**Kick-off: autonomous hull grooming robot**

We are to build a battery-powered robot that crawls over a ship's hull in the water, brushes young slime off the paint before it hardens, and films what it passes. Port service firms and shipowners will order it one at a time. We expect to build 20 a year. Each owner looks after his own machine, so drives, cables and cameras must be exchangeable on the quay with hand tools.

**Work**
- Groom at least 350 m² an hour, with each lane overlapping the last by half.
- Run for one hour on a charge, at 48 V, with 750 W of drive power in all.
- Work without a tether under water. Give one camera view close ahead and one wider view, both aimed by hand before the dive.
- Press on the paint with no more than 120 N over the whole brush width.

**Hull**
- Ship steel under up to 0.5 mm of paint: sides, flat bottom and bilges of 3 m radius or more, with weld beads up to 8 mm high.
- The robot must stay on the hull, and not run down it, when power fails. Crew must be able to set it on and take it off by hand with the power off.

**Surroundings**
- Sea water from 2 to 30 °C, IP68. It must stay dry at 40 m if it falls to the harbour floor.
- A bump of 1.5 kN, straight back, on the outer end of the brush gear must do no damage. Landing from a crane gives knocks of 5 g.

**Handling**
- At most 60 kg in air, carried by two people or lifted level by a crane.
- It travels ready to run in a case 1,000 mm wide, 900 mm long and 500 mm high inside.
- A stop switch on the robot, and any leak, must cut all drive torque.

**Design reasoning**

**What holding on to the hull demands**

At the 60 kg limit the robot weighs 589 N in air, and I count on no buoyancy. I assume a friction of 0.5 on wet paint, so a vertical side needs 589 / 0.5 = 1.2 kN of pull toward the hull, also with the power off. Where the bilge leans over the robot, this peaks at 589 x √5 = 1.3 kN. Thrusters let go when the battery does, and they do nothing above the waterline. The hull is steel, so I use permanent magnets.

Twelve N52 blocks, 60 x 50 x 15 mm, sit in two carriers, on 10 mm steel backers and potted in polyethylene shoes. I estimate 2.5 kN on flat plate and 1.65 kN with two wheels on a 10 mm bead. The lower figure still gives 825 N of grip. Driving along a tight bilge raises the pull to about 3.7 kN, so each carrier is designed for 1,850 N. These pulls need a test.

**Where the magnets can hang**

The shoes ride 14.5 mm off the hull, and the wheels take the whole pull. One carrier midway between the axles would be simpler. But on a 3 m bilge the hull rises 199.5² / 6,000 = 6.6 mm there, which leaves about 8 mm, with no margin over an 8 mm bead. With one carrier under each axle line, the rise at the shoe's inner edge is 66 x 333 / 6,000 = 3.7 mm, and 10.8 mm remains.

Four M10 jack screws, turned from above, take the robot off. They travel 52 mm and lift it 35 mm, where I estimate 0.1 kN of pull is left. On a ship's side that grips with only 50 N, and the robot would drop. A sling on both handles and both eyes must carry it whenever the jacks are out; its run clear of rollers and gear covers, and the strength of handles, eyes and plates, must be worked out.

**Two belts, driven from above**

Four driven wheels would need four sealed drives. Two belt tracks need two, and they steer by their speed difference. Each track has two 146 mm acetal wheels, 399 mm apart, and an 85 mm T10 belt with grip backing. A guide rib takes the side load of a turn. The drive pulley sits high above the wheels. In a flat two-wheel track the sealed output shaft would also carry the magnets' pull, up to 925 N a wheel. Raised, it is spared that: the belt pulls it with 2 x 1.1 kN at rest and up to 80 / 0.051 = 1.6 kN more at peak torque. That is at most 3.8 kN, or about 150 MPa of bending at the keyway of its 20 mm seat. It reverses with every turn, so the shaft's fatigue in sea water must still be checked.

A cold sea shrinks the aluminium frame and the acetal wheels more than the belt's steel cords, so the belt slackens. Six disc springs behind the tension roller then still hold about 0.8 kN of the 1.1 kN.

**Torque for a turn on the spot**

Climbing takes 589 N x 0.051 m / 2 = 15 N m a track. Turning governs. If all friction acts sideways, it takes 0.5 x 2,500 x 0.2 / 0.37 x 0.051 = 34 N m. The motor gives 0.75 N m. Three spur stages (17:72, 17:68, 17:60) make 59.8 to 1, so 0.75 x 59.8 x 0.9 = 40 N m rated, and 80 N m peak. On a ship's side the weight adds up to 15 N m on one track, and at the worst of a bilge I estimate 51 N m, or 66 N m with the weight. Only the peak rating covers these, so such turns must be short. Above a friction of about 0.6 even the peak falls short, so friction must be measured before the gear ratio is released.

At peak the last pinion's teeth carry 1.8 kN over 17 mm. That is about 230 MPa at the root and 1,100 MPa of pressure on the flanks, so the gears are case-hardened 16MnCr5. A spring-applied 1 N m brake on each rotor holds about 60 N m at the pulley, or 1.2 kN a track.

**A brush row that follows the bilge**

Three rollers, 282 mm long and 145 mm across, make a 900 mm row. Bearings outside one long roller would widen the robot or narrow the swath. I put two arms in the 27 mm gaps instead, and the half-lane overlap brushes what the gaps miss.

The price is an overhang. The 1.5 kN bump acts 305 mm from the arm and gives about 200 MPa at the keyway of the 30 mm aluminium shaft. The nearer link then carries 1,500 x (450 + 101) / 202 = 4.1 kN, so dowels pass the load from the cheeks to the front plate and the front cross member.

The brush axis lies 200 mm ahead of the front axle. On a 3 m bilge the hull drops 200 x 599 / 6,000 = 20 mm there. The head swings 24 mm down and 20 mm up. Two springs press the brushes on a ship's side with 80 N in mid-position, about 46 N fully down and 93 N fully up.

At 300 rpm I estimate 5.2 N m for bristles, water and seals. The gear motor gives 4.3 x 1.6 x 0.95 = 6.5 N m through a toothed belt.

**Keeping 5 bar out**

I design for 50 m. The tub and cover are milled 6061, sealed by a 3.53 mm cord, and two ribs carry the cover's skin. Each drive's output shaft has two pressure-type lip seals on a stainless sleeve. The sea presses them against a shoulder. Every drive has a port for a leak test, and eleven probes watch for water.

Two of them sit in the camera pods. Glue doesn't hold on the pods' acetal, so each probe sticks to the back of its aluminium camera. The rubber ring behind each camera would keep water from the window away from the probe, so three grooves lead past camera and ring. With the window pointing down, water would still gather there, and a cotton wick in one groove, glued to the probe, draws it up. The wick's other end reaches the pod's floor, for water from the cable gland. The cameras use USB, which takes four of the six cores in each cable; the other two serve the probe.

Most parts that run in the sea turn in low-swell plastic bushes. These insulate, so the brush head, brush shaft and rocking bar carry their own zincs. Serrated washers bond the anodised frame to two more.

**Making twenty a year**

No mould or die pays at this number. Housings and brackets are milled from 6061, round parts are turned, and side plates are laser-cut 5052 with their shaft seats bored in one set-up. The two lead ducts are printed in PA12. Most inside corners carry cutter radii, and cross holes are made in jigs. Motors, brakes, belts, seals, bearings, rollers and connectors are bought.

**Cables, stopping and power**

Every outside cable ends in a keyed plug on the tub's rear wall. The track motors' leads part again under the gear covers, so motor and cable change separately. The brush cable runs under the tub, clear of the belts.

The stop switch and the leak circuit break one 24 V line. It feeds the brakes, the relays and the drivers' torque inputs.

The battery holds 48 x 15 = 720 Wh. Brushing takes 163 W and climbing 589 x 0.25 = 147 W. At 70% efficiency, with 30 W for electronics, that is about 470 W, or 1.2 h on 80% of the charge.

**Order of assembly**

Drives are closed and leak-tested first, then the enclosure. Front plate, cheeks, inner track plates and cross members join the tub. Wheels, belts and outer plates follow. The tension forks drop in after the belts, which go on slack. The brush head is laid into open seats and held by two screws, and two pins hold its rocking bar. Cameras, plugs and jacks come next, and the magnets go on last, from below.

**Check against the brief**

- Area: met on paper in lanes of about 7 m or more. 0.9 m x 0.25 m/s at half overlap is 405 m²/h, and each turn into the next lane costs about 4 s. Lanes round a bilge must therefore run on over side or bottom.
- One hour's run: to be tested. The estimate is 1.2 h, but all motors at full rating would draw 750 / 0.7 + 30 = 1,100 W and empty the pack in 39 minutes. Does the buyer's hour mean full rating? Then the pack must hold about 1.4 kWh, gets heavier and outgrows its bay, so the tub must grow too.
- 48 V and 750 W: met, three motors of about 250 W.
- No tether, two views: met in layout, with two pods that each tilt through 60°. The radio is dead under water, so nobody sees live pictures there; lane keeping is to be tested.
- Brush force: met, about 93 N at the upper stop, of the 120 N allowed.
- Bilge and beads: met round the girth, missed along the ship. The shoes clear both. Driving round the bilge, the brushes follow, but they lift off briefly while the front wheels cross a bead. Driving along it, the rigid row's ends hang 34 mm clear of its middle's line and miss the paint. So the computer must be set to groom bilges in lanes round the girth, each driven the opposite way to the last, which brushes the strips skipped at the beads. Will the buyer accept girth lanes only?
- Holding without power and hand removal: to be tested, as the pulls are estimates; setting on and removal at a ship's side are missed until the sling is there.
- 40 m and IP68, 2 to 30 °C: to be tested.
- Bump: met at the brush shaft, about 200 MPa against some 275 MPa yield; the whole head is to be tested.
- 5 g knocks: to be tested. At 60 kg the wheels see about 740 N each, below the magnets' 925 N on a bilge. But on steel the magnets add 625 N, which makes 1.4 kN, and with the jacks out their feet take the knock. Wheels, axles and jacks must be worked out for this.
- Mass: the budget is 45 kg, but my tally of pieces is near 52 kg. Both are under 60 kg; to be weighed.
- Lifting: to be tested. A crane needs a bridle on both handles and both eyes to lift it level; two people each hold a handle and a strap through the eye on that side.
- Case: met, 900 mm wide, about 780 mm long with the head drooped and the low camera tilted down, and about 445 mm high.
- Stop and leak cut-off: met in the circuit for the stop switch, the enclosure, the drives and the camera pods, to be tested. The pods need the test in every attitude, as the wick must lift water by up to 63 mm. So do the drives, with one probe in each housing: where water can lie clear of it, another must be added.
- Exchange with hand tools: met for the track drives, their cables, and the cameras as whole pods with their leads. The brush motor's cable is split into single cores inside its can, so changing it on the quay is to be tested. The brush drive itself sits between the links, with both head rods through its mount; how to free it there must be worked out.

**A drop from the ship's side**

The model that follows has no sling yet, and this holds up its release. Pack and tub size wait for the buyer's answer.

design.py (build123d, millimetres) builds the pieces and their assembly, and ends with product, the parts list, where each made piece names the folder of its shop programs. Its other words: bodies: what moves as one, the first standing still; joins: how the copies of a body hold; joints: a tree, each at 0 in the pose drawn; stops: copies that meet at the end of a range; loops: pins that close a linkage; couples: gears, screws, belts and cables; followers: pushed along until they touch; rolls: how it runs on the floor; springs: their two ends; cables: drawn only; order: each copy with the way it comes from, and how far; show: about six seconds of the product at work; along: threaded on before the wire is fixed; yearly: how many are made in a year; spec: the ratings, loads, sizes and flows of such a product; drives: what moves each axis; tools: tool points with their payload. Part 1 of 5:

FILE: design.py
"""Autonomous hull grooming robot: two magnetic belt tracks, a sealed enclosure and a sprung row of three roller brushes."""

import math

from build123d import *


# Pairs of numbers are (y, z) in the side view: y rearward from the brush axis, z up from the hull.
# An x is measured from the robot's middle, to either side. Triples (y, z, radius) are the corners of an outline.
SIDES = (-1, 1)
NORTH = (Align.CENTER, Align.CENTER, Align.MIN)
SOUTH = (Align.CENTER, Align.CENTER, Align.MAX)


def polar(centre, radius, angle):
    return centre[0] + radius * math.cos(math.radians(angle)), centre[1] + radius * math.sin(math.radians(angle))


def bearing_to(start, end):
    return math.degrees(math.atan2(end[1] - start[1], end[0] - start[0]))


# ---- Standard sizes
PITCH = {3: 0.5, 4: 0.7, 5: 0.8, 6: 1, 8: 1.25, 10: 1.5}
CLEAR = {3: 3.4, 4: 4.5, 5: 5.5, 6: 6.6, 8: 9, 10: 11}
HEX_KEY = {3: 2.5, 4: 3, 5: 4, 6: 5, 8: 6, 10: 8}
CAP_HEAD = {3: 5.5, 4: 7, 5: 8.5, 6: 10, 8: 13, 10: 16}  # ISO 4762
BUTTON_HEAD = {3: (5.7, 1.65), 4: (7.6, 2.2), 5: (9.5, 2.75), 6: (10.5, 3.3), 8: (14, 4.4)}  # ISO 7380
NUT = {5: (8, 4.7), 6: (10, 5.2), 8: (13, 6.8), 10: (16, 8.4)}  # ISO 4032
LOCK_NUT = {5: 6.2, 6: 7, 8: 9.2, 10: 11.4}  # ISO 7040, over the nylon ring
KEYWAY = {2: (1.2, 1), 3: (1.8, 1.4), 4: (2.5, 1.8), 5: (3, 2.3), 6: (3.5, 2.8), 8: (4, 3.3)}  # DIN 6885: depth in shaft and hub
KEY_HEIGHT = {8: 7}  # the smaller keys are square
BIG_BEARING = (20, 42, 12)  # 6004
WET_BUSH = (20, 23, 21.5, 30, 1.5)  # ISO 3547 flanged bush, for all of the running gear that stands in the sea
WET_PLAY = 0.1  # off a journal in such a bush
SMALL_BEARING = (10, 22, 6)  # 6900
CORD, GROOVE_W, GROOVE_DEEP = 2, 2.7, 1.5  # ISO 3601 O-ring and its static groove
FINE = 1.5  # pitch of the glands and of the large threads
HEAVY_WASHER = 4  # DIN 6340 M8
SERRATED = {4: (4.3, 8, 0.5), 5: (5.3, 10, 0.6), 6: (6.4, 11, 0.7)}  # DIN 6798 A, pressed flat
SCREW_PLUG, PLUG_SEAT_D = (10, 8, 14, 3), 15  # thread, its length, collar and its height, as DIN 908
RING_LEAD, RING_LEAD_ANGLE = 2.7, 20  # ISO 3601-2: the cone through which an O-ring enters its bore
RING_MOUTH = round(2 * RING_LEAD * math.tan(math.radians(RING_LEAD_ANGLE)), 1)
LEAD_IN = 0.5
EDGE_BREAK = 0.3  # on turned edges that a hand meets
END_FLOAT = 0.4  # of a shaft or wheel between its bearings
SLIP = 0.04  # off a shaft that is pushed in by hand
TIGHT = 0.03  # of a press fit
BIG_SEAT, SMALL_SEAT = BIG_BEARING[1] - 0.02, SMALL_BEARING[1] - 0.02  # N7

# ---- Track frame
TRACK_X = 185
TRACK_SPAN = 90  # between the side plates
PLATE_T = 5
INNER_X, OUTER_X = TRACK_X - TRACK_SPAN / 2, TRACK_X + TRACK_SPAN / 2
INNER_FACE, OUTER_FACE = INNER_X - PLATE_T, OUTER_X + PLATE_T
BELT_W, BELT_BODY, BELT_TOOTH, BELT_PITCH, BELT_CORDS = 85, 5, 2.5, 10, 0.93  # T10 with 3 mm of grip backing
GUIDE_W, GUIDE_H = 12, 8  # square-sided guide rib; it stands 5.5 deep in the wheels and takes the side load of a skid turn
WHEEL_D = 146
AXLE_Z = WHEEL_D / 2 + BELT_TOOTH + BELT_BODY
WHEELBASE = 399  # suits the belt of 1330, which is 9 slack with the tension roller out
FRONT_WHEEL = (200, AXLE_Z)
REAR_WHEEL = (FRONT_WHEEL[0] + WHEELBASE, AXLE_Z)
WHEELS = (FRONT_WHEEL, REAR_WHEEL)
WHEEL_HUB_D, WHEEL_RIM_D, WHEEL_WEB, WHEEL_HOLE_D = 35, 134, 9, 30
WHEEL_BAND_D, WHEEL_BAND = 127, 20  # under the guide groove
AXLE_SPIGOT_D, AXLE_SPIGOT_L = 14, 4
AXLE_D = WET_BUSH[0] - WET_PLAY - 0.05  # its hard anodising adds 0.05
DRIVE = (340, 198)
PULLEY_TEETH, PULLEY_D, PULLEY_HUB, PULLEY_RECESS_D, PULLEY_HOLE_D = 32, 100, 37, 86, 21  # T10
PULLEY_HUB_D, PULLEY_WEB = 32, 19
ROD_D = 10
RODS = ((116, 110), (165, 168), (570, 198))
PLATE_TOP = 250
CROSS_SCREW_Z, CROSS_HOLES = 50, (-14, 10)  # two screws for a cross member under each axle
CROSS_SCREWS = tuple((y + u, CROSS_SCREW_Z) for y, _ in WHEELS for u in CROSS_HOLES)
PLATE_CORNERS = ((*RODS[0], 10), (*CROSS_SCREWS[0], 10), (*CROSS_SCREWS[-1], 10), (*REAR_WHEEL, 24), (*RODS[2], 11), (549, PLATE_TOP - 6, 6),
                 (300, PLATE_TOP - 20, 20), (191, 237, 6), (168, 194, -10), (*RODS[1], 10))
PLATE_WINDOWS = (((152, 117, 7), (250, 117, 8), (222, 138, 9), (175, 145, 8)),
                 ((314, 62, 8), (412, 62, 8), (394, 114, -15), (370, 140, 8), (314, 140, 8)),
                 ((516, 61, 7), (556, 61, 7), (*REAR_WHEEL, -33), (588, 126, 7), (556, 175, 7), (540, 175, 7), (523, 100, -10)),
                 ((402, 206, 7), (446, 206, 7), (446, 226, 7), (402, 226, 7)),
                 ((240, 61, 7), (285, 61, 7), (285, 84, 7), (258, 92, 7), (240, 92, 7)))
EYE = (285, 113)
DECK_Y, DECK_L, DECK_LIP, DECK_BODY = 415, 140, 3, 12
DECK_SCREWS = ((DECK_Y + 7, PLATE_TOP - DECK_BODY / 2), (DECK_Y + DECK_L - 9, PLATE_TOP - DECK_BODY / 2))
HANDLE_SPAN, HANDLE_H, HANDLE_W, HANDLE_T, HANDLE_SEAT = 112, 58, 16, 14, 15
ANODE_D, ANODE_L = 15, 26

# ---- Belt tensioner
# It leans so that the roller passes under the pulley's middle. Taut as drawn, it has 13 of travel left, which takes up 8.5 of belt
TENSION_FACE, TENSION_LEAN = (185, 211), 10  # where the screw enters the plate
TENSION_T, TENSION_LOW, TENSION_HIGH, TENSION_CHAMFER = 8, -23, 30, 1.5  # the plate's edges, from the screw
TENSION_REACH, TENSION_BACK, TENSION_ON = 61, 8, 13  # run right back, the fork lifts out of the plates
TENSION = polar(TENSION_FACE, TENSION_REACH, -TENSION_LEAN)  # the roller's axis
TENSION_HOLES = (TENSION_LOW + 10, TENSION_HIGH - 8)
TENSION_SCREWS = tuple(polar(polar(TENSION_FACE, TENSION_T / 2, -TENSION_LEAN), v, 90 - TENSION_LEAN) for v in TENSION_HOLES)
ROLLER_D, ROLLER_AXLE_D = 50, 10
FORK_W, FORK_ARM, FORK_H, FORK_END, FORK_REACH, FORK_HEAD, FORK_BORE = TRACK_SPAN - 0.6, 8, 26, 9, 41, 14, 10
# Six disc springs between screw and fork hold the belt at 1.1 kN. A cold sea takes 0.7 off the loop and leaves 0.8 kN; under full drive they close flat after 0.9
DISCS, DISC, DISC_SET = 6, (10.2, 20, 0.8), 0.95  # DIN 2093 B 20, 1.35 high when free
DISC_STACK = DISCS * DISC_SET
PLUNGER_HEAD, PLUNGER_CUP, PLUNGER_STEM = 5.5, 2, DISC_STACK + 3
TENSION_SCREW_L = 45

# ---- Magnet carriers, one under each axle line
# The hull is level with the wheels there however it curves, so the gap holds round a bilge. Each has six poles, north and south in turn, on a backer that
# carries the flux at 1.7 T. They touch nothing: the wheels take all the pull, and on a bilge of 2.5 m radius a 10 mm weld bead passes under the shoes at any heading.
# Through 0.5 of paint both pull 2.5 kN on a flat hull, 2.6 kN round the bilge, 3.7 kN along it, 1.65 kN with two wheels on such a bead, and 0.1 kN on the jacks.
MAGNET, POLE_PITCH = (60, 50, 15), (75, 64)
MAGNETS = tuple((u * POLE_PITCH[0], v * POLE_PITCH[1] / 2) for v in SIDES for u in (-1, 0, 1))
POTTING, BEDDING = 1, 0.3  # epoxy round and under each magnet
SHOE_Z, SHOE_W, SHOE_L, SHOE_FLOOR, SHOE_LEAD = 14.5, 218, 132, 1.2, 8
MAGNET_Z = SHOE_Z + SHOE_FLOOR + BEDDING
BACKER_Z, BACKER_T = MAGNET_Z + MAGNET[2], 10
HANGERS = tuple((s * x, 0) for s in SIDES for x in (POLE_PITCH[0] / 2, 95))  # screws from below into the cross member: the carriers go on last
SHOE_SCREWS = tuple((u * POLE_PITCH[0] / 2, v * 40) for u in SIDES for v in SIDES)

# ---- Track drive: three spur stages in grease, 59.8 to 1
PINION = 17
STAGES = ((1, 72), (1.25, 68), (1.5, 60))  # module and the wheel's teeth, from the motor on
BACKLASH = 0.1
THIRD = polar(DRIVE, STAGES[2][0] * (PINION + STAGES[2][1]) / 2, -25)
SECOND = polar(THIRD, STAGES[1][0] * (PINION + STAGES[1][1]) / 2, 0)
MOTOR = polar(SECOND, STAGES[0][0] * (PINION + STAGES[0][1]) / 2, -60)
GEARS = ((248, 10, 12, 4), (270, 12, 16, 5), (249, 17, 20, 6))  # each wheel's x, width, bore and key
GEAR_HOLES = ((21, 15), (25, 19), (28, 19))  # radius and size of each wheel's six lightening holes
GEAR_DISHES = ((22, 61, 5), (28, 73, 6), (34, 77, 8))  # hub, inside of the rim, and the web between them
BOSS_X, COVER_BOSS_X = 246, 286  # the faces between which the gears run
SEAL = (25, 35, 7)  # DIN 3760, on a hard sleeve; the sea presses both seals against their shoulder
SEAL_X, SEAL_LEAD = (217.5, 224.5), 1.2
SEAL_SLEEVE_X = 214
SPIGOT_X, SPIGOT_HOLE = 216, 48  # bored in both plates, so that the output shaft's bearings and bush line up
SPIGOT_D = SPIGOT_HOLE - 0.06
CAP_X, CAP_D, CAP_SEAT_X, CAP_HUB_D = 122, 72, 128, 32
CAP_END_X = CAP_SEAT_X + WET_BUSH[2] - WET_BUSH[4]
CAP_SCREWS = tuple(polar(DRIVE, 31, a) for a in (45, 135, 225, 315))

# ---- Gear housing
FLOOR_X, STEP_X, JOINT_X, CEILING_X, COVER_X = 240, 247, 268, 295, 301
CASE_WALL, CASE_LAND, CASE_BLEND = 7, 3.4, 4.5
GEAR_ROOM = ((271, 162, 7), (335, 135, -12), (*THIRD, 46), (*MOTOR, 24), (500, 140, 12), (500, 219, 12), (392, 261, -30), (*DRIVE, 49), (280, 200, -10), (271, 183, 7))
CASE_TOP = GEAR_ROOM[5][1] + GEAR_ROOM[5][2] + CASE_WALL
LOBES = ((295, 233, 20), (276, 204, 9))
COVER_SCREWS = ((293, 235), LOBES[1][:2], (300, 141), (366, 125), (430, 109), (511, 121), (522, 195), (465, 241), (375, 245))
COVER_DOWELS, DOWEL_HOLES = ((283, 225), (522, 165)), (2.97, 3.05)  # tight in the case, free in the cover
CASE_SCREWS = ((253, 154), (270, 226), (394, 114), (524, 226))
EAR_R, CASE_EAR_R, CASE_EAR_X, CASE_FOOT, COVER_SINK, COVER_CHAMFER = 6.5, 7.5, 257, 1, 6, 1.8
GLAND_X, GLAND_Y = 283, (440, 490)
COVER_PLUG = (292, 172)  # a pump on this port tests gear housing and motor can together
FENCE, FENCE_T = ((424, CASE_TOP), (424, 215), (471, 195), (471, 100)), 3  # a rib in the cover parts the plugs' bay from the gears

# ---- Motor can; depths are from its mouth
STATOR_D, STATOR_BORE, STACK, WINDING, HALL_BOARD, ROTOR_D, ROTOR_BORE = 70, 51, 10, 5, 2.5, 49.8, 40
CAN_D, CAN_L, CAN_FLANGE_D, CAN_FLANGE, CAN_PILOT = 88, 86, 107, 6, 2
STATOR_SEAT, WEB_FROM, WEB_TO = 23, 30, 38
CAN_THREAD, CAN_THREAD_FROM, CAN_LAND_D, CAN_LAND = 82, 67, 83, 9
CAN_RING_D = 87
CAN_BOLT_R, CAN_BOLT_ANGLES = 48.5, (45, 135, 225, 315)
WIRE_TURN, WIRE_R, WIRE_ANGLES = 30, 38, (-9, 0, 9)  # leads of the brake, the encoder and the leak probe
CAN_SCREWS = tuple(polar(MOTOR, CAN_BOLT_R, WIRE_TURN + a) for a in CAN_BOLT_ANGLES)
WIRE_PORT_R, WIRE_PORT_L, WIRE_PORT_W = 32, 28, 17
WIRE_PORT = polar(MOTOR, WIRE_PORT_R, WIRE_TURN)
# The motor's two leads end in plugs that pass the port and the duct. They meet the cables' sockets in cradles on the duct's guard, under the cover.
DUCT_WALL, GUARD_T, CRADLE_WALL, CRADLE_X = 1.2, 2, 1.5, 281
GUARD_X = JOINT_X - 0.1 - GUARD_T  # the cover's rib holds it down
GUARD = ((476, 121.5, 6), (*GEAR_ROOM[4][:2], 11.7), (*GEAR_ROOM[5][:2], 11.7), (426.5, 226.7, 4), (426.5, 217, 4), (460, 188, -9.5))
GUARD_LEG, GUARD_HOLE = (496, 218), (507, 174)
DUCT_LEADS = ((-2.5, -8.5), (-2.5, 8.5))  # where the power and the signal lead pass
LEAD_PAIR, LEAD_NOSE, LEAD_PAIRS = (20, 8, 25), 8, ((499, 190), (484, 190))  # a mated plug and socket, how far they overlap, and where power and signal lie
LEAD_X = CEILING_X - 0.3 - LEAD_PAIR[0] / 2
CASE_PROBE, CAN_PROBE = (507, 179), (33.5, 22)  # on the case's floor; radius and angle on the can's web
SMALL_SOCKET, HALL_SOCKET_R = (7, 4, 3), 28  # keyed, on brake and encoder, and three in a row on the stator's board
BRAKE_SOCKET, ENCODER_SOCKET = 26, 5
BRAKE_D, BRAKE_L, BRAKE_FLANGE, BRAKE_BOLT_R, BRAKE_ANGLES = 56, 32, 3, 24, (60, 180, 300)
ENCODER_W, ENCODER_T, ENCODER_SCREWS = 30, 9, ((0, -13), (0, 13))
ROTOR_END_X, ROTOR_TAIL_D = 157, 8

# ---- Enclosure
BOX_W, BOX_FRONT, BOX_REAR, BOX_R = 232, 205, 440, 8
BOX_Y, BOX_L = (BOX_FRONT + BOX_REAR) / 2, BOX_REAR - BOX_FRONT
TUB_Z, TUB_FLOOR, FLANGE_Z, LID_Z = 119, 127, 208, 226
OVERHANG, RIM, REAR_WALL, INSIDE_R = 9, 15, 8, 10.5
TUB_REAR = BOX_REAR - OVERHANG
ROOM_FRONT, ROOM_REAR, ROOM_W = BOX_FRONT + RIM, TUB_REAR - REAR_WALL, BOX_W - 2 * RIM
LID_CORD, LID_GROOVE_W, LID_GROOVE_DEEP, LID_RING_IN = 3.53, 4.8, 2.7, 10.6  # AS568 cord
LID_NOSE, LID_MID, LID_CREST, LID_ROUND = (BOX_FRONT, 245), (335, 281), (BOX_REAR, 302), 25
LID_SKIN, LID_STEP = 4.5, 11
LID_RIBS, LID_RIB_W, LID_RIB_H = (304, 360), 10, 24  # two cross ribs carry the skin at 5 bar
SWITCH_X, SWITCH_Z = 25, 256  # main switch and stop switch, in the cover's rear face
SLOT_IN = 4.5
LID_SCREWS = (*((x, BOX_FRONT + SLOT_IN) for x in (-84, -28, 28, 84)), *((x, BOX_REAR - SLOT_IN) for x in (-62, 0, 62)),
              *((s * (BOX_W / 2 - SLOT_IN), y) for s in SIDES for y in (220, 262, 315, 370, 425)))
RIB_W, RIB_X, RIB_Y, CENTRE_RIB_TOP = 14, 52, 190, 175
FRONT_SCREWS = ((-RIB_X, 142), (-RIB_X, 163), (0, 163), (RIB_X, 163), (RIB_X, 142))  # (x, z)
SPACERS, SPACER_X = ((244, 155), (400, 155)), 121
RIB_FOOT_Z, BELLY_POCKET = 146, (150, 100, 2)
TIE = (-20, 215)  # (x, z)
PILLARS = tuple((s * 96, y) for s in SIDES for y in (255, 300, 385))
PILLAR_R, TRAY_Z, TRAY_T = 7, 207, 2
BELLY_TIES = PILLARS[1:3]  # the brush cable and the low pod's lead run under the tub, away from the belts
BAY_WALL = (335, 341, 150)  # from, to and top of the wall behind the battery
BATTERY = (176, 112, 76)  # 13S3P of 21700 cells
BATTERY_Y = BAY_WALL[0] - 1 - BATTERY[1] / 2
DRIVER, DRIVER_Y, DRIVER_X, DRIVER_FOOT = (54, 50, 28), 371, (-60, 0, 60), 4
DRIVER_HOLES, DRIVER_SOCKETS = ((-22, -20), (22, -20)), ((-14, 4), (14, 4), (-14, 18), (14, 18))  # supply; CAN and enable; motor and brake; Hall and encoder
PROBE, GROMMET = (12, 6, 3), (5, 8, 11, 1.5)  # the front probe's lead passes the tray in this grommet: bore, groove, outside and lip
FLOOR_PROBES, CEILING_PROBES = ((86, ROOM_REAR - 8), (-93.5, ROOM_FRONT + 11)), ((-84, ROOM_REAR - 8), (84, ROOM_FRONT + 16.5))  # in four opposite corners, so that one lies low in any attitude
COMPUTER_SOCKETS, COMPUTER_SOCKET_H = ((24, -10), (24, 10)), 13
STANDOFF = 8
BOARD_Z, BOARD_T = TRAY_Z + STANDOFF, 1.6
POWER_BOARD, SAFETY_BOARD, COMPUTER = (-33, 340, 114, 100), (59, 355, 60, 70), (0, 256, 85, 56)  # x, y, width, length
BOARD_EDGE = 4
# (x, y) of the boards' terminals and sockets
POWER_PLUGS = {**{name: (POWER_BOARD[0] + 19 * (k - 2), 383) for k, name in enumerate(("charge", "battery", "left", "brush", "right"))}, "link": (17, 314), "computer": (2, 298)}
SAFETY_PLUGS = {**{name: (SAFETY_BOARD[0] + 14 * (k - 1), 384) for k, name in enumerate(("left", "brush", "right"))},
                **{name: (SAFETY_BOARD[0] + x, 374) for x, name in ((-21, "leak"), (-11, "cover leak"), (2, "depth"), (15, "stop"))}, "link": (35, 342), "computer": (59, 326)}
PORT_PITCH, PORT_LOW, PORT_HIGH = 31, 147, 184  # two rows in the rear wall
PORT_X = tuple((k - 2.5) * PORT_PITCH for k in range(6))
PORTS = {name: (x, z, d) for z, row in ((PORT_HIGH, (("left power", 16), ("left signal", 16), ("brush", 16), ("charge", 16), ("right power", 16), ("right signal", 16))),
                                        (PORT_LOW, (("low pod", 12), ("aerial", 12), ("test", 10), ("relief", 16), ("depth", 10), ("high pod", 12))))
         for x, (name, d) in zip(PORT_X, row)}
MOTOR_PORTS, SMALL_PORTS = ("left power", "left signal", "brush", "right power", "right signal"), ("low pod", "high pod", "aerial")
CONNECTORS = {16: (19, 21, 52), 12: (15, 16, 42)}  # by thread: the socket's flats, the plug's size and the length of both; every module unplugs here
PLUG_FROM, SOCKET_L = 9, 22

# ---- Chassis
CROSS_W, CROSS_H, CROSS_END_X, CROSS_END = 14, 22, 107, (-21, 34)  # they tie the tracks together and carry the magnets
CROSS_Z = BACKER_Z + BACKER_T
CROSS_TOP = CROSS_Z + CROSS_H
# Four jack screws, turned from above with a long key, set the robot down on the hull and lift it off, with or without power. Each is threaded up to its head.
# A thin nut is jammed on each foot and is the upper stop: winding against it only jams it harder
LIFT_X, LIFT_Y, LIFT_SCREW_L, FOOT_D, FOOT_H, FOOT_THREAD, LIFT_NUT = 124, 24, 90, 20, 19, 12, 5
LIFT_HEAD_Z = CROSS_Z - LIFT_NUT - (FOOT_THREAD - 1) + LIFT_SCREW_L
LIFT_STROKE = LIFT_HEAD_Z - CROSS_TOP
BAR_Y, BAR_Z, BAR_W, BAR_H = 475, 226, 26, 14
BAR_SCREWS = ((BAR_Y - 7, BAR_Z), (BAR_Y + 7, BAR_Z))
AERIAL_X, AERIAL_TOP = -93, 311
FRONT_T, FRONT_LOW, FRONT_HIGH, FRONT_NOTCH_W, FRONT_NOTCH_Z = 10, 122, 196, 88, 142
CHEEK_X, CHEEK_T = 109.25, 10
CHEEK_SCREWS = ((RIB_Y - FRONT_T / 2, 136), (RIB_Y - FRONT_T / 2, 184))
# The head is built for a bump of 1.5 kN on the end of an outer roller, which is 4.1 kN at the nearer cheek. Dowels pass it to the front plate and the front cross member
DOWEL_D, DOWEL_L, DOWEL_IN, DOWEL_TIGHT, DOWEL_FREE = 6, 16, 9, 5.97, 6.05
CHEEK_DOWELS = tuple((RIB_Y - FRONT_T / 2, z) for z in (147, 173))
CHEEK_FOOT_X, FOOT_DOWEL_Y, FOOT_SCREW_Y = CHEEK_X + CHEEK_T / 2, -14, -2  # from the axle

# ---- Brush head
ROW, BRUSH_L, BRUSH_D, CORE_D, CORE_BORE = 900, 282, 145, 80, 60
BRUSH = (0, BRUSH_D / 2)
OUTER_BRUSH_X = (ROW - BRUSH_L) / 2
TUFT_ROWS, WHITE_TUFTS, BLUE_TUFTS = 30, (12, 6, 10.5), (17, 5, 8.5)  # tufts in a row, their size at root and tip
TUFT_TRAIL = 1  # the tips lag behind the roots
HUB_D, HUB_L, HUB_END, SHAFT_D, SHAFT_KEY, SLEEVE_D = 64, 30, 127.5, 30, 8, 35  # the bump gives 195 MPa at the shaft's keyway
HUB_HOLES = (24, 11)  # the roller's core floods and drains through them
END_ANODE = (42, 10, 5)  # zinc on a cast-in steel washer, which bears on the shaft's bare end: size, height and the washer
BRUSH_BUSH, COLLAR_D = (SLEEVE_D, 39, 16, 47, 2), 44
DOG_D, DOG_L = 12, 14  # two ribs in each end of a roller's core engage the hub
BUFFER_CORD, BUFFER_GAP = 3.53, 2.8  # a rubber ring under each end washer takes up the rollers' length
SHAFT_END = OUTER_BRUSH_X + HUB_END + BUFFER_GAP
HEAD_PIVOT, HEAD_BUSH, PIVOT_WAY, PIVOT_FLAT = (170, 100), (16, 18, 12, 24, 1), 225, 6  # one shaft through both links lies in the cheeks' open seats
PIVOT_D = HEAD_BUSH[0] - WET_PLAY - 0.05  # its hard anodising adds 0.05
HEAD_UP, HEAD_DOWN = 6.7, 8.2  # 20 mm up and 24 mm down at the brush, which follows a bilge of 2.5 m radius
HEAD_RODS, HEAD_ROD_DS, ROD_EYE_WALL = ((53, 140), (90, 85)), (12, 20), 6  # the lower rod takes most of a bump
LINK_X, LINK_T = 94, 14
ARM_X, ARM_FLOOR_X, ARM_BOSS_X, LEFT_ARM_X, RIGHT_ARM_X, ARM_COVER_T = 142, 144.5, 129.9, 156.5, 153, 2
GT_PITCH, GT_CORDS, GT_BACK, GT_W, GT_LENGTH, JACK_TEETH, BRUSH_TEETH = 5, 0.57, 1.7, 9, 345, 20, 32  # 5GT
GT_X, GT_PULLEY_W, GT_FLANGE, GT_FLANGE_D, GT_ROOM = 145, 11, 0.75, 54, 2.4
JACK_R, BRUSH_R = (teeth * GT_PITCH / (2 * math.pi) for teeth in (JACK_TEETH, BRUSH_TEETH))
GT_FREE = GT_LENGTH - math.pi * (JACK_R + BRUSH_R)
JACK = polar(BRUSH, (GT_FREE + math.sqrt(GT_FREE**2 - 8 * (BRUSH_R - JACK_R) ** 2)) / 4, 31)
ARM_CORNERS = ((*BRUSH, 31), (*HEAD_RODS[1], 14), (*JACK, 20), (*HEAD_RODS[0], 10))
ARM_FLUTES, ARM_FLUTE_STEP, ARM_FLUTE_D, ARM_FLUTE_DEEP = 15, 9, 5.5, 0.6  # round each arm's nose
JACK_D, JACK_FROM_X = 10, 63
# The jack shaft's bush sits in an eccentric, which takes up 1.2 of belt either way; the motor follows it on its mount
THROW, ECCENTRIC_D, ECCENTRIC_HEAD, ECCENTRIC_FLATS, JACK_BOSS_R = 0.6, 17, 3, 19, 12
THROW_WAY = bearing_to(BRUSH, JACK) + 90
ECCENTRIC = polar(JACK, THROW, THROW_WAY)
ECCENTRIC_SCREW_X = (ARM_BOSS_X + ARM_X) / 2
HEAD_ANODE_X, HEAD_ANODE_D, HEAD_ANODE_L = -45, 30, 20  # the head hangs in plastic bushes, and has a zinc of its own on the lower rod
RING_X, RING_D = 160, 56
COLLAR_END = OUTER_BRUSH_X - HUB_END
BRUSH_KEYS = (HUB_END - HUB_L / 2, GT_X + 10, COLLAR_END + HUB_L / 2, OUTER_BRUSH_X + HUB_END - HUB_L / 2)

# ---- Brush motor; these x have their sign
NECK_FROM, NECK_NOSE_D, NECK_STEP, NECK_D, BULKHEAD = -48, 36, -24, 38, 19
NECK_SEAL, NECK_SLEEVE_L = (10, 18, 6), 18  # two lips with grease between them, on a hard sleeve
MOUNT_X, MOUNT_T, MOUNT_R, NECK_FLANGE_D, NECK_FLANGE = 0, 8, 31, 62, 12
MOUNT_BOLT_R, MOUNT_ANGLES, MOUNT_FLOAT = 26, (20, 110, 200, 290), 0.75
MOTOR_CAN_X, MOTOR_CAN_END, MOTOR_CAN_D = MOUNT_X + MOUNT_T + NECK_FLANGE, 74, 58
NECK_PILOT_D, NECK_PILOT, NECK_LAND_D, NECK_LAND = 53, 8, 51, 9
LOCK_GROOVE_D, LOCK_GROOVE_W, LOCK_ANGLES = 50, 4.2, (90, 210, 330)  # the can is pushed on, and three set screws lock it in this groove
GLAND_LEAN = 15  # forward, so that the cable clears the rocking bar with the head right up
GEARHEAD_D, GEARHEAD_L, BRUSH_MOTOR_D, BRUSH_MOTOR_L, GEARHEAD_BOLT_R = 32, 40, 44, 41, 13  # the motor lies in heat paste, and the sea cools it
BRUSH_GLAND_X, BRUSH_GLAND_SEAT, MOTOR_CAN_FLOOR = 63, 26, MOTOR_CAN_END - 2.5
COUPLING_FROM, COUPLING_L, COUPLING_D = -73, 21, 50
COUPLING_HOLES = (16, 13)

# ---- Struts
STRUT_X, STRUT_PIN, ROCKER = 85, (116, 136), (116, 203)
ROCKER_W, ROCKER_H = 24, 12
BAR_ANODE = (CLEAR[5], 12, 10)  # the bar swings in plastic bushes, and has a zinc of its own on its rear face
TUBE_D, TUBE_BELOW, TUBE_ABOVE, SEAT_D, STRUT_D = 14, 18, 49, 22, 8  # the two lengths include the flanges of the bushes
# The lower bush sits in a boss of the bar, which takes the head's up stop; the tube stands in a blind seat above it, and its flange takes the down stop
ROCKER_BOSS_D, TUBE_SEAT, TUBE_SPIGOT = 13.5, 10, 9.5
# Both springs press the brushes on a ship's side with 80 N; the head's weight in water leaves 60 N of that under the bottom.
SPRING_SEAT, SPRING_D, SPRING_WIRE, SPRING_COILS, SPRING_FREE = 27, 22, 2.5, 6, 50.5
STRUT_L = ROCKER[1] - STRUT_PIN[1]
SPRING_L = STRUT_L - ROCKER_H / 2 - SPRING_SEAT
PIN_D, BUSH_D, BUSH_L, BUSH_FLANGE_D, BUSH_FLANGE = 8, 10, 10, 15, 1
THRUST_T, PIN_PLAY = 0.5, 0.5  # washer under the head of each shoulder screw, and the end float beside it


def strut_length(swing):
    """From the strut's pin to the rocking bar, with the head swung down by this angle."""
    return math.dist(polar(HEAD_PIVOT, math.dist(HEAD_PIVOT, STRUT_PIN), bearing_to(HEAD_PIVOT, STRUT_PIN) + swing), ROCKER)


EYE_TOP = round(strut_length(-HEAD_UP) - TUBE_BELOW, 1)  # the eye meets the bar's lower bush with the head up
STRUT_TOP = round(strut_length(HEAD_DOWN) + TUBE_ABOVE, 1)  # the washer meets the guide tube's upper bush with the head down

# ---- Camera pods
POD_D, BEZEL_D, POD_L, POD_BODY, POD_THREAD, POD_NOSE, POD_FLAT, POD_ROUND = 64, 67, 110, 92, 60, 104, 31, 5
WINDOW_D, WINDOW_T, CAMERA_D, CAMERA_L = 48, 10, 36, 60
POD_FLOOR, POD_PROBE_Y = 10, 7  # the leak probe sticks to the camera's back, on the side that is low under a flat bottom
DRAIN_R, DRAIN_W, DRAIN_DEEP, DRAIN_ANGLES, WICK = 20.5, 6, 3, (0, 90, 180), (3, 1.5)  # grooves that lead water past the camera and its rubber ring
LUG_AT, LUG_RISE, LUG_T, LUG_R, LUG_FOOT, LUG_SCREW, POD_SWING = 68, 9, 8, 7, 4, 19, 30
LOW_POD_X, LOW_POD, LOW_TILT = -103, (3, 253), 16
POST_W, POST_TONGUE, POST_SCREWS = 22, 8, ((75, 128), (75, 142))
POST_CORNERS = ((*POST_SCREWS[0], 8), (POST_SCREWS[1][0] - 2, 160, 9), (*LOW_POD, LUG_R + 0.5), (55, 158, -9))
POST_RIB, POST_FLUTE = 9, 5  # a rib stands between two flutes on its front
STALK_X, STALK_D, STALK_TOP, STALK_FLAT, HIGH_YAW, HIGH_TILT = 98, 10, 326, 1, 24, 6
STALK_FOOT_D, STALK_FOOT_L = 14, 50


# ---- Sketch and feature helpers
def side_view(datum, z=0):
    """A plane for sketching in side-view coordinates, on a piece whose origin is at datum."""
    return Plane(origin=(-datum[0], -datum[1], z))


def spots(datum, z, points, under=False):
    """Places for holes at side-view points, drilled from above or from under the piece."""
    return Locations(*[Location((p[0] - datum[0], p[1] - datum[1], z), (180 * under, 0, 0)) for p in points])


def facing(point, way):
    """A place on a face that looks this way."""
    return Plane(origin=point, z_dir=way).location


def drilled(d, depth):
    Cylinder(d / 2, depth, align=SOUTH, mode=Mode.SUBTRACT)


def tapped(d, depth):
    """A blind thread, with two pitches of core hole under it."""
    drilled(d, depth)
    drilled(d - PITCH[d], depth + 2 * PITCH[d])


def dowel_seat():
    """A reamed blind hole, with the drill's point under it."""
    drilled(DOWEL_TIGHT, DOWEL_IN + 1)
    with Locations((0, 0, -DOWEL_IN - 1)):
        Cone(0, DOWEL_TIGHT / 2 - 0.1, 0.3 * DOWEL_TIGHT, align=SOUTH, mode=Mode.SUBTRACT)


def seat(d, depth):
    """A bore with a lead-in."""
    drilled(d, depth)
    Cone(d / 2, d / 2 + LEAD_IN, LEAD_IN, align=SOUTH, mode=Mode.SUBTRACT)


def seal_seat(d, depth):
    """A bore with the long 30 degree lead-in that a rubber-cased seal needs."""
    drilled(d, depth)
    Cone(d / 2, d / 2 + SEAL_LEAD * math.tan(math.radians(30)), SEAL_LEAD, align=SOUTH, mode=Mode.SUBTRACT)


def ring_lead(d, z, way=1):
    """The cone at the mouth of an O-ring's bore; the mouth is at z and looks this way along Z."""
    with Locations(facing((0, 0, z), (0, 0, way))):
        Cone(d / 2, (d + RING_MOUTH) / 2, RING_LEAD, align=SOUTH, mode=Mode.SUBTRACT)


def groove(inner_d, outer_d, z, width):
    with BuildSketch(Plane.XY.offset(z)) as ring:
        Circle(outer_d / 2)
        Circle(inner_d / 2, mode=Mode.SUBTRACT)
    extrude(ring.sketch, amount=width, mode=Mode.SUBTRACT)


def shaft_keyway(d, width, length, z):
    """A closed keyway at +X, its middle at z."""
    with BuildSketch(Plane.YZ.offset(d / 2 - KEYWAY[width][0])) as slot:
        with Locations((0, z)):
            SlotOverall(length, width, rotation=90)
    extrude(slot.sketch, amount=width, mode=Mode.SUBTRACT)


def hub_keyway(d, width, z0, z1):
    with Locations((0, 0, z0)):
        Box(d / 2 + KEYWAY[width][1], width, z1 - z0, align=(Align.MIN, Align.CENTER, Align.MIN), mode=Mode.SUBTRACT)


def stepped(start, outside, inside=0, edge=LEAD_IN):
    """Half the section of a turned piece from z = start: steps of (diameter, z at which it ends), corners chamfered."""
    def stairs(steps):
        return [(d / 2, z) for (d, end), begin in zip(steps, (start, *(e for _, e in steps))) for z in (begin, end)]

    corners = [Vector(p) for p in stairs(outside) + stairs(inside if isinstance(inside, tuple) else ((inside, outside[-1][1]),))[::-1]]
    points = []
    for before, here, after in zip(corners[-1:] + corners, corners, corners[1:] + corners[:1]):
        a, b = here - before, after - here
        if here.X and a.cross(b).Z > 0 and min(a.length, b.length) > 2 * edge - 0.01:
            points += [here - a.normalized() * edge, here + b.normalized() * edge]
        else:
            points.append(here)
    with BuildSketch(Plane.XZ) as section:
        Polygon(*points, align=None)
    return section.sketch


def runs(corners):
    """The way round circles (y, z, radius), anticlockwise; a negative radius is a hollow. For each: heading on arrival, turn, straight after it."""
    pairs = list(zip(corners, corners[1:] + corners[:1]))
    heading = [bearing_to(a, b) + math.degrees(math.asin((a[2] - b[2]) / math.dist(a[:2], b[:2]))) for a, b in pairs]
    return [(before, (after - before) % 360 - 360 * (a[2] < 0), math.sqrt(math.dist(a[:2], b[:2]) ** 2 - (a[2] - b[2]) ** 2))
            for (a, b), before, after in zip(pairs, heading[-1:] + heading, heading)]


def outline(corners, grow=0):
    """The face inside arcs and tangents round the corners, grown by an even margin."""
    arcs = [[polar(c, c[2] + grow, heading + part * turn - 90) for part in (0, 0.5, 1)] for c, (heading, turn, _) in zip(corners, runs(corners))]
    return Face(Wire([edge for arc, following in zip(arcs, arcs[1:] + arcs[:1]) for edge in (Edge.make_three_point_arc(*arc), Edge.make_line(arc[2], following[0]))]))


def belt_length(corners):
    return sum(math.radians(turn) * c[2] + straight for c, (_, turn, straight) in zip(corners, runs(corners)))


def belt_teeth(corners, pitch):
    """A place for each tooth on a belt's pitch line, the first where it meets the first wheel; X runs along it, Y inward."""
    count = round(belt_length(corners) / pitch)
    places, step, s = [], belt_length(corners) / count, 0
    for c, (heading, turn, straight) in zip(corners, runs(corners)):
        arc = math.radians(turn) * c[2]
        while s < arc + straight and len(places) < count:
            way = heading + turn * min(s / arc, 1)
            places.append(Location(polar(polar(c, c[2], way - 90), max(s - arc, 0), way), way))
            s += step
        s -= arc + straight
    return places


def blended(face, radius):
    """The face with each hollow corner rounded, as a cutter leaves it."""
    rim = face.outer_wire().offset_2d(radius)
    return Face(rim.offset_2d(-radius))


def gear_outline(module, teeth):
    """20 degree involute teeth, one of them on +X."""
    pitch_r, angle = module * teeth / 2, math.radians(20)
    base_r, foot_r, tip_r = pitch_r * math.cos(angle), pitch_r - module, pitch_r + module

    def half(r):
        roll = math.acos(min(base_r / r, 1))
        return math.degrees((math.pi * module - BACKLASH) / (4 * pitch_r) + math.tan(angle) - angle - math.tan(roll) + roll)

    radii = [foot_r + (tip_r - foot_r) * k / 4 for k in range(5)]
    edges = []
    for k in range(teeth):
        middle, step = 360 * k / teeth, 360 / teeth
        rising, falling = ([polar((0, 0), r, middle + side * half(r)) for r in radii] for side in (-1, 1))
        edges += [Edge.make_spline([Vector(p) for p in rising]), Edge.make_three_point_arc(rising[-1], polar((0, 0), tip_r, middle), falling[-1]),
                  Edge.make_spline([Vector(p) for p in falling[::-1]]),
                  Edge.make_three_point_arc(falling[0], polar((0, 0), pitch_r - 1.25 * module, middle + step / 2), polar((0, 0), foot_r, middle + step - half(foot_r)))]
    return Face(Wire(edges))


def tip_d(module, teeth):
    return module * (teeth + 2)


def cut_teeth(module, teeth, z0, z1):
    with BuildSketch(Plane.XY.offset(z0)) as gaps:
        Circle(tip_d(module, teeth) / 2 + 1)
        add(gear_outline(module, teeth), mode=Mode.SUBTRACT)
    extrude(gaps.sketch, amount=z1 - z0, mode=Mode.SUBTRACT)


TRACK_LOOP = ((*DRIVE, PULLEY_D / 2 + BELT_CORDS), (*TENSION, BELT_CORDS - BELT_BODY - ROLLER_D / 2),
              *((*wheel, WHEEL_D / 2 + BELT_TOOTH + BELT_CORDS) for wheel in WHEELS))
BRUSH_LOOP = ((*BRUSH, BRUSH_R), (*JACK, JACK_R))


# ---- Track frame
def side_plate(holes):
    with BuildPart() as plate:
        with BuildSketch(side_view(FRONT_WHEEL)):
            add(outline(PLATE_CORNERS))
            for window in PLATE_WINDOWS:
                add(outline(window), mode=Mode.SUBTRACT)
            with Locations(Location(polar(TENSION, (TENSION_ON - TENSION_BACK) / 2, -TENSION_LEAN), -TENSION_LEAN)):
                SlotOverall(ROLLER_AXLE_D + TENSION_ON + TENSION_BACK + 0.1, ROLLER_AXLE_D + 0.5, mode=Mode.SUBTRACT)
            with Locations(Location(polar(TENSION, 0.2 - TENSION_BACK, -TENSION_LEAN), -TENSION_LEAN)):  # the roller's axle drops in here, after the belt and the drive
                Rectangle(ROLLER_AXLE_D + 0.5, PLATE_TOP - TENSION[1] + 1, align=(Align.CENTER, Align.MIN), mode=Mode.SUBTRACT)
            for d, points in ((AXLE_SPIGOT_D, WHEELS), (SPIGOT_HOLE, [DRIVE]), (CAN_FLANGE_D + 2, [MOTOR]), (CLEAR[5], RODS + DECK_SCREWS), (CLEAR[4], TENSION_SCREWS), *holes):
                with Locations(*points):
                    Circle(d / 2, mode=Mode.SUBTRACT)
        extrude(amount=PLATE_T)
    return plate.part


def make_inner_plate():
    return side_plate(((CLEAR[4], CAP_SCREWS), (CLEAR[5], BAR_SCREWS), (CLEAR[6], SPACERS + CROSS_SCREWS)))


def make_outer_plate():
    return side_plate(((CLEAR[5], CASE_SCREWS), (CLEAR[10], [EYE])))


def tie_rod(d, length, thread, depth):
    with BuildPart() as rod:
        revolve(stepped(-length / 2, ((d, length / 2),)), Axis.Z)
        with Locations(*[facing((0, 0, s * length / 2), (0, 0, s)) for s in SIDES]):
            tapped(thread, depth)
    return rod.part


def make_cross_rod():
    return tie_rod(ROD_D, TRACK_SPAN, 5, 13)


def make_cross_member():
    """One piece serves both axles; the cheeks stand on the front one."""
    with BuildPart() as member:
        with BuildSketch() as plan:
            Rectangle(2 * INNER_FACE, CROSS_W)
            with Locations(*[(s * (INNER_FACE + CROSS_END_X) / 2, sum(CROSS_END) / 2) for s in SIDES]):
                Rectangle(INNER_FACE - CROSS_END_X, CROSS_END[1] - CROSS_END[0])
            fillet([v for v in plan.vertices() if abs(v.Y) < CROSS_W / 2 + 0.01 or abs(v.X) < INNER_FACE - 1 and v.Y > 0], 6.5)
        extrude(amount=CROSS_H)
        for d, points in ((5, HANGERS), (10, [(s * LIFT_X, LIFT_Y) for s in SIDES]), (CLEAR[5], [(s * CHEEK_FOOT_X, FOOT_SCREW_Y) for s in SIDES])):
            with spots((0, 0), CROSS_H, points):
                drilled(d, CROSS_H)
        with spots((0, 0), CROSS_H, [(s * CHEEK_FOOT_X, FOOT_DOWEL_Y) for s in SIDES]):
            drilled(DOWEL_FREE, DOWEL_L - DOWEL_IN + 1)
        with Locations(*[facing((s * INNER_FACE, y, CROSS_SCREW_Z - CROSS_Z), (s, 0, 0)) for s in SIDES for y in CROSS_HOLES]):
            tapped(6, 17)
    return member.part


def make_wheel_axle():
    end = TRACK_SPAN / 2 + AXLE_SPIGOT_L
    with BuildPart() as axle:
        revolve(stepped(-end, ((AXLE_SPIGOT_D - SLIP, -TRACK_SPAN / 2), (AXLE_D, TRACK_SPAN / 2), (AXLE_SPIGOT_D - SLIP, end))), Axis.Z)
        with Locations(*[facing((0, 0, s * end), (0, 0, s)) for s in SIDES]):
            tapped(8, 20)
    return axle.part


def make_axle_spacer():
    with BuildPart() as spacer:
        revolve(stepped(0, ((WET_BUSH[3], (TRACK_SPAN - BELT_W - END_FLOAT) / 2),), WET_BUSH[0] + 0.1, edge=0.3), Axis.Z)
    return spacer.part


def make_track_wheel():
    half, (_, bore, length, flange_d, flange) = BELT_W / 2, WET_BUSH
    with BuildPart() as wheel:
        revolve(stepped(-half, ((WHEEL_D, half),), ((flange_d + 1, flange - half), (bore, length + 1 - half), (bore - 2, half - length - 1), (bore, half - flange), (flange_d + 1, half))), Axis.Z)
        groove(WHEEL_D - 2 * (GUIDE_H - BELT_TOOTH + 0.5), WHEEL_D + 1, -(GUIDE_W + 1) / 2, GUIDE_W + 1)
        for outside, left in ((WHEEL_RIM_D, WHEEL_BAND), (WHEEL_BAND_D, WHEEL_WEB)):
            for z in (-half, left / 2):
                groove(WHEEL_HUB_D, outside, z, half - left / 2)
        with PolarLocations((WHEEL_HUB_D + WHEEL_BAND_D) / 4, 6, 15):
            Hole(WHEEL_HOLE_D / 2)
    return wheel.part


def pulley_grooves():
    """The T10 grooves, each as its four corners: 6.6 wide at the rim, 2.6 deep, flanks at 25 degrees."""
    rim = math.sqrt((PULLEY_D / 2) ** 2 - 3.3**2)
    floor = PULLEY_D / 2 - 2.6
    foot = 3.3 - (rim - floor) * math.tan(math.radians(25))
    return [[polar((0, 0), math.hypot(u, v), 360 * k / PULLEY_TEETH + math.degrees(math.atan2(v, u))) for u, v in ((rim, -3.3), (floor, -foot), (floor, foot), (rim, 3.3))] for k in range(PULLEY_TEETH)]


def make_drive_pulley():
    half = BELT_W / 2
    with BuildPart() as pulley:
        with BuildSketch():
            Polygon(*[corner for gap in pulley_grooves() for corner in gap], align=None)
        extrude(amount=half, both=True)
        revolve(stepped(-half, ((PULLEY_D + 4, half),), ((PULLEY_RECESS_D, -PULLEY_HUB / 2), (BIG_BEARING[0], PULLEY_HUB / 2), (PULLEY_RECESS_D, half))), Axis.Z, mode=Mode.INTERSECT)
        groove(PULLEY_D - 2 * (GUIDE_H + 0.5), PULLEY_D + 1, -(GUIDE_W + 1) / 2, GUIDE_W + 1)
        for z in (-PULLEY_HUB / 2, PULLEY_WEB / 2):
            groove(PULLEY_HUB_D, PULLEY_RECESS_D, z, (PULLEY_HUB - PULLEY_WEB) / 2)
        with PolarLocations(28, 6, 30):
            Hole(PULLEY_HOLE_D / 2)
        hub_keyway(BIG_BEARING[0], 6, -half, half)
    return pulley.part


def make_bearing_cap():
    with BuildPart() as cap:
        revolve(stepped(CAP_X - INNER_FACE, ((CAP_D, 0), (SPIGOT_D, 3), (CAP_HUB_D, CAP_END_X - INNER_FACE)),
                        ((SPIGOT_HOLE, CAP_SEAT_X - INNER_FACE), (WET_BUSH[1], CAP_END_X - INNER_FACE))), Axis.Z)
        with spots(DRIVE, 0, CAP_SCREWS):
            tapped(4, 8.5)
    return cap.part


def make_deck():
    with BuildPart() as deck:
        Box(TRACK_SPAN + 2 * PLATE_T, DECK_L, DECK_LIP, align=NORTH)
        Box(TRACK_SPAN, DECK_L, DECK_BODY, align=SOUTH)
        with BuildSketch(Plane.XY.offset(-DECK_BODY)):
            RectangleRounded(TRACK_SPAN - 12, HANDLE_SPAN - 18, 9)
        extrude(amount=DECK_BODY - 1, mode=Mode.SUBTRACT)
        with Locations(*[(0, s * HANDLE_SPAN / 2, DECK_LIP) for s in SIDES]):
            drilled(6, DECK_LIP + DECK_BODY)
        with Locations(*[facing((s * TRACK_SPAN / 2, y - DECK_Y - DECK_L / 2, z - PLATE_TOP), (s, 0, 0)) for s in SIDES for y, z in DECK_SCREWS]):
            tapped(5, 16)
    return deck.part


def make_tension_plate():
    with BuildPart() as plate:
        with Locations((0, TENSION_LOW, 0)):
            Box(TRACK_SPAN, TENSION_HIGH - TENSION_LOW, TENSION_T, align=(Align.CENTER, Align.MIN, Align.MAX))
        chamfer(plate.edges().filter_by(Axis.X).group_by(Axis.Z)[-1], TENSION_CHAMFER)
        drilled(8, TENSION_T)
        with Locations(*[facing((s * TRACK_SPAN / 2, v, -TENSION_T / 2), (s, 0, 0)) for s in SIDES for v in TENSION_HOLES]):
            tapped(4, 13)
    return plate.part


def make_tension_fork():
    with BuildPart() as fork:
        with BuildSketch(Plane.XY.offset(-FORK_H / 2)):
            with Locations((0, -FORK_REACH)):
                Rectangle(FORK_W, FORK_REACH + FORK_END, align=(Align.CENTER, Align.MIN))
            with Locations((0, FORK_HEAD - FORK_REACH)):
                RectangleRounded(FORK_W - 2 * FORK_ARM, 2 * FORK_REACH, 3.2, align=(Align.CENTER, Align.MIN), mode=Mode.SUBTRACT)
        extrude(amount=FORK_H)
        with Locations(facing((FORK_W / 2, 0, 0), (1, 0, 0))):
            drilled(ROLLER_AXLE_D, FORK_W)
        with Locations(facing((0, -FORK_REACH, 0), (0, -1, 0))):
            drilled(DISC[1] + 0.4, FORK_BORE)
            drilled(DISC[0], FORK_HEAD)
    return fork.part


def make_tension_plunger():
    """z = 0 is the face that bears on the disc springs; the screw's tip lies in its cup."""
    with BuildPart() as plunger:
        revolve(stepped(-PLUNGER_STEM, ((DISC[0] - 0.2, 0), (DISC[1], PLUNGER_HEAD)), ((0, PLUNGER_HEAD - PLUNGER_CUP), (9, PLUNGER_HEAD))), Axis.Z)
    return plunger.part

def make_tension_roller():
    half = FORK_W / 2 - FORK_ARM - 0.3
    with BuildPart() as roller:
        revolve(stepped(-half, ((ROLLER_D, half),), ((36, 12 - half), (ROLLER_AXLE_D + 0.25, half - 12), (36, half)), edge=1), Axis.Z)
    return roller.part


def make_roller_axle():
    half = TRACK_SPAN / 2 + PLATE_T - 0.5
    with BuildPart() as axle:
        revolve(stepped(-half, ((ROLLER_AXLE_D + TIGHT, half),)), Axis.Z)
    return axle.part


def make_magnet_backer():
    with BuildPart() as backer:
        with BuildSketch():
            RectangleRounded(2 * POLE_PITCH[0] + MAGNET[0], POLE_PITCH[1] + MAGNET[1], 3)
        extrude(amount=BACKER_T)
        with spots((0, 0), BACKER_T, SHOE_SCREWS):
            drilled(CLEAR[4], BACKER_T)
        with spots((0, 0), BACKER_T, HANGERS):
            drilled(CLEAR[5], BACKER_T)
    return backer.part


def magnet_outline(grow=0):
    with BuildSketch() as shape:
        RectangleRounded(MAGNET[0] + 2 * grow, MAGNET[1] + 2 * grow, 3 + grow)
    return shape.sketch


def make_slide_shoe():
    height = BACKER_Z - SHOE_Z
    with BuildPart() as shoe:
        Box(SHOE_W, SHOE_L, height, align=NORTH)
        chamfer(shoe.edges().filter_by(Axis.X).group_by(Axis.Z)[0], SHOE_LEAD)  # ramps for what stands higher than a weld bead
        with BuildSketch(Plane.XY.offset(SHOE_FLOOR)):
            with Locations(*MAGNETS):
                add(magnet_outline(POTTING))
        extrude(amount=height, mode=Mode.SUBTRACT)
        with spots((0, 0), height, HANGERS):
            drilled(CAP_HEAD[5] + 1, height)
        with spots((0, 0), height, SHOE_SCREWS):
            tapped(4, 12)
    return shoe.part


# ---- Track drive; the housings' z = 0 is their joint, the shafts' z = 0 is at BOSS_X
def housing_outline(lobes, grow=0):
    with BuildSketch() as shape:
        add(outline(GEAR_ROOM, CASE_WALL + grow))
        for y, z, r in (*LOBES, *((*p, EAR_R) for p in COVER_SCREWS + COVER_DOWELS), *lobes):
            with Locations((y, z)):
                Circle(r + grow)
    return blended(shape.face(), CASE_BLEND)


def bosses(z0, z1, circles):
    with BuildSketch(side_view(DRIVE, z0)) as tops:
        for y, z, r in circles:
            with Locations((y, z)):
                Circle(r)
    extrude(tops.sketch, amount=z1 - z0)


def make_right_gear_case():
    back, floor, boss = OUTER_FACE - JOINT_X, FLOOR_X - JOINT_X, BOSS_X - JOINT_X
    ears = tuple((*p, CASE_EAR_R) for p in CASE_SCREWS)
    with BuildPart() as case:
        with BuildSketch(side_view(DRIVE, back)):
            add(housing_outline(()))
        extrude(amount=-back)
        with BuildSketch(side_view(DRIVE, back)):
            add(housing_outline(ears))
        extrude(amount=CASE_EAR_X - OUTER_FACE)
        with BuildSketch(side_view(DRIVE, back)):  # the foot that carries the motor can stands out all round
            add(housing_outline((*ears, (*MOTOR, CAN_FLANGE_D / 2)), CASE_FOOT))
        extrude(amount=STEP_X - OUTER_FACE)
        with BuildSketch(side_view(DRIVE, floor)):
            add(outline(GEAR_ROOM))
        extrude(amount=-floor, mode=Mode.SUBTRACT)
        bosses(floor, boss, ((*DRIVE, 26), *((*p, 15) for p in (THIRD, SECOND, MOTOR)), *((*p, 5) for p in CAN_SCREWS[:2])))
        bosses(SPIGOT_X - JOINT_X, back, [(*DRIVE, SPIGOT_D / 2)])
        bosses(back - CAN_PILOT, back, [(*MOTOR, STATOR_D / 2)])
        with BuildSketch(side_view(DRIVE, -GROOVE_DEEP)):
            add(outline(GEAR_ROOM, CASE_LAND + GROOVE_W / 2))
            add(outline(GEAR_ROOM, CASE_LAND - GROOVE_W / 2), mode=Mode.SUBTRACT)
        extrude(amount=GROOVE_DEEP, mode=Mode.SUBTRACT)
        with BuildSketch(side_view(DRIVE, back)):
            with Locations(MOTOR):
                Circle((CAN_RING_D + GROOVE_W) / 2)
                Circle((CAN_RING_D - GROOVE_W) / 2, mode=Mode.SUBTRACT)
        extrude(amount=GROOVE_DEEP, mode=Mode.SUBTRACT)
        with spots(DRIVE, boss, [DRIVE]):  # the output bearing, and the wall between it and the seals
            seat(BIG_SEAT, BIG_BEARING[2])
            drilled(BIG_BEARING[1] - 6, BIG_BEARING[2] + 0.5)
            drilled(SEAL[0] + 3, BOSS_X - SPIGOT_X)
        with spots(DRIVE, SPIGOT_X - JOINT_X, [DRIVE], under=True):
            seal_seat(SEAL[1], SEAL_X[1] + SEAL[2] - SPIGOT_X)
        with spots(DRIVE, boss, (THIRD, SECOND)):
            seat(SMALL_SEAT, SMALL_BEARING[2])
            drilled(SMALL_BEARING[1] - 4, SMALL_BEARING[2] + 1)
        with spots(DRIVE, back - CAN_PILOT, [MOTOR], under=True):
            seat(*SMALL_BEARING[1:])
            drilled(19.5, BOSS_X - OUTER_FACE + CAN_PILOT)
        with BuildSketch(side_view(DRIVE, floor)):
            with Locations(WIRE_PORT):
                SlotOverall(WIRE_PORT_L, WIRE_PORT_W, rotation=WIRE_TURN + 90)
        extrude(amount=back - CAN_PILOT - floor, mode=Mode.SUBTRACT)
        with spots(DRIVE, back, CAN_SCREWS, under=True):
            tapped(4, 7.2)
        with spots(DRIVE, 0, COVER_SCREWS):
            tapped(4, 10)
        with spots(DRIVE, 0, COVER_DOWELS):
            drilled(DOWEL_HOLES[0], 7)
        with spots(DRIVE, 0, CASE_SCREWS):
            drilled(CLEAR[5], -back)
    return case.part


def make_right_lead_duct():
    """A tube that keeps grease out of the motor's port, a guard over the first wheel, and a cradle for each pair of plugs."""
    floor, guard = FLOOR_X - JOINT_X, GUARD_X - JOINT_X
    with BuildPart() as duct:
        with BuildSketch(side_view(DRIVE, guard)):
            add(outline(GUARD))
            with Locations(GUARD_HOLE):
                Circle(1.5, mode=Mode.SUBTRACT)
        extrude(amount=GUARD_T)
        bosses(floor, guard, [(*GUARD_LEG, 4)])
        for margin, z0, z1, mode in ((DUCT_WALL, floor, guard, Mode.ADD), (-0.15, floor - 2, floor, Mode.ADD), (-0.15 - DUCT_WALL, floor - 2, guard + GUARD_T, Mode.SUBTRACT)):
            with BuildSketch(side_view(DRIVE, z0)):
                with Locations(WIRE_PORT):
                    SlotOverall(WIRE_PORT_L + 2 * margin, WIRE_PORT_W + 2 * margin, rotation=WIRE_TURN + 90)
            extrude(amount=z1 - z0, mode=mode)
        for margin, x, mode in ((0.15 + CRADLE_WALL, GUARD_X + GUARD_T, Mode.ADD), (0.15, LEAD_X - LEAD_PAIR[0] / 2, Mode.SUBTRACT)):
            with BuildSketch(side_view(DRIVE, x - JOINT_X)):
                with Locations(*LEAD_PAIRS):
                    Rectangle(LEAD_PAIR[1] + 2 * margin, LEAD_PAIR[2] + 2 * margin)
            extrude(amount=CRADLE_X - x, mode=mode)
    return duct.part


def make_left_lead_duct():
    with BuildPart() as duct:
        add(make_right_lead_duct())
        mirror(about=Plane.XZ, mode=Mode.REPLACE)
    return duct.part


def make_left_gear_case():
    with BuildPart() as case:
        add(make_right_gear_case())
        mirror(about=Plane.XZ, mode=Mode.REPLACE)
    return case.part


def make_right_gear_cover():
    top, ceiling, boss = COVER_X - JOINT_X, CEILING_X - JOINT_X, COVER_BOSS_X - JOINT_X
    with BuildPart() as cover:
        with BuildSketch(side_view(DRIVE)):
            add(housing_outline(()))
        extrude(amount=top)
        chamfer(cover.faces().sort_by(Axis.Z)[-1].edges(), COVER_CHAMFER)
        with BuildSketch(side_view(DRIVE)) as rooms:
            add(outline(GEAR_ROOM))
            smooth = rooms.vertices()
            with BuildLine():
                FilletPolyline(*FENCE, radius=10)
            trace(line_width=FENCE_T, mode=Mode.SUBTRACT)
            rim = outline(GEAR_ROOM).outer_wire()
            fillet([v for v in rooms.vertices() if rim.distance_to(v) < 0.01 and min(v.distance_to(old) for old in smooth) > 0.01], CASE_BLEND)
        extrude(amount=ceiling, mode=Mode.SUBTRACT)
        bosses(boss, ceiling, [(*p, 15) for p in (DRIVE, THIRD, SECOND)])
        bosses(top - SCREW_PLUG[3] - SCREW_PLUG[1], ceiling, [(*COVER_PLUG, 10)])
        with spots(DRIVE, top, [COVER_PLUG]):
            drilled(PLUG_SEAT_D, SCREW_PLUG[3])
            drilled(SCREW_PLUG[0], top)
        with spots(DRIVE, boss, (DRIVE, THIRD, SECOND), under=True):
            seat(SMALL_SEAT, SMALL_BEARING[2])
            drilled(SMALL_BEARING[1] - 4, SMALL_BEARING[2] + 1)
        with spots(DRIVE, top, COVER_SCREWS):
            drilled(CLEAR[4], top)
            drilled(8.5, COVER_SINK)
        with spots(DRIVE, 0, COVER_DOWELS, under=True):
            drilled(DOWEL_HOLES[1], 7)
        with Locations(*[facing((y - DRIVE[0], CASE_TOP - DRIVE[1], GLAND_X - JOINT_X), (0, 1, 0)) for y in GLAND_Y]):
            drilled(20, CASE_WALL + 1)  # M20 x 1.5 for the glands
    return cover.part


def make_left_gear_cover():
    with BuildPart() as cover:
        add(make_right_gear_cover())
        mirror(about=Plane.XZ, mode=Mode.REPLACE)
    return cover.part
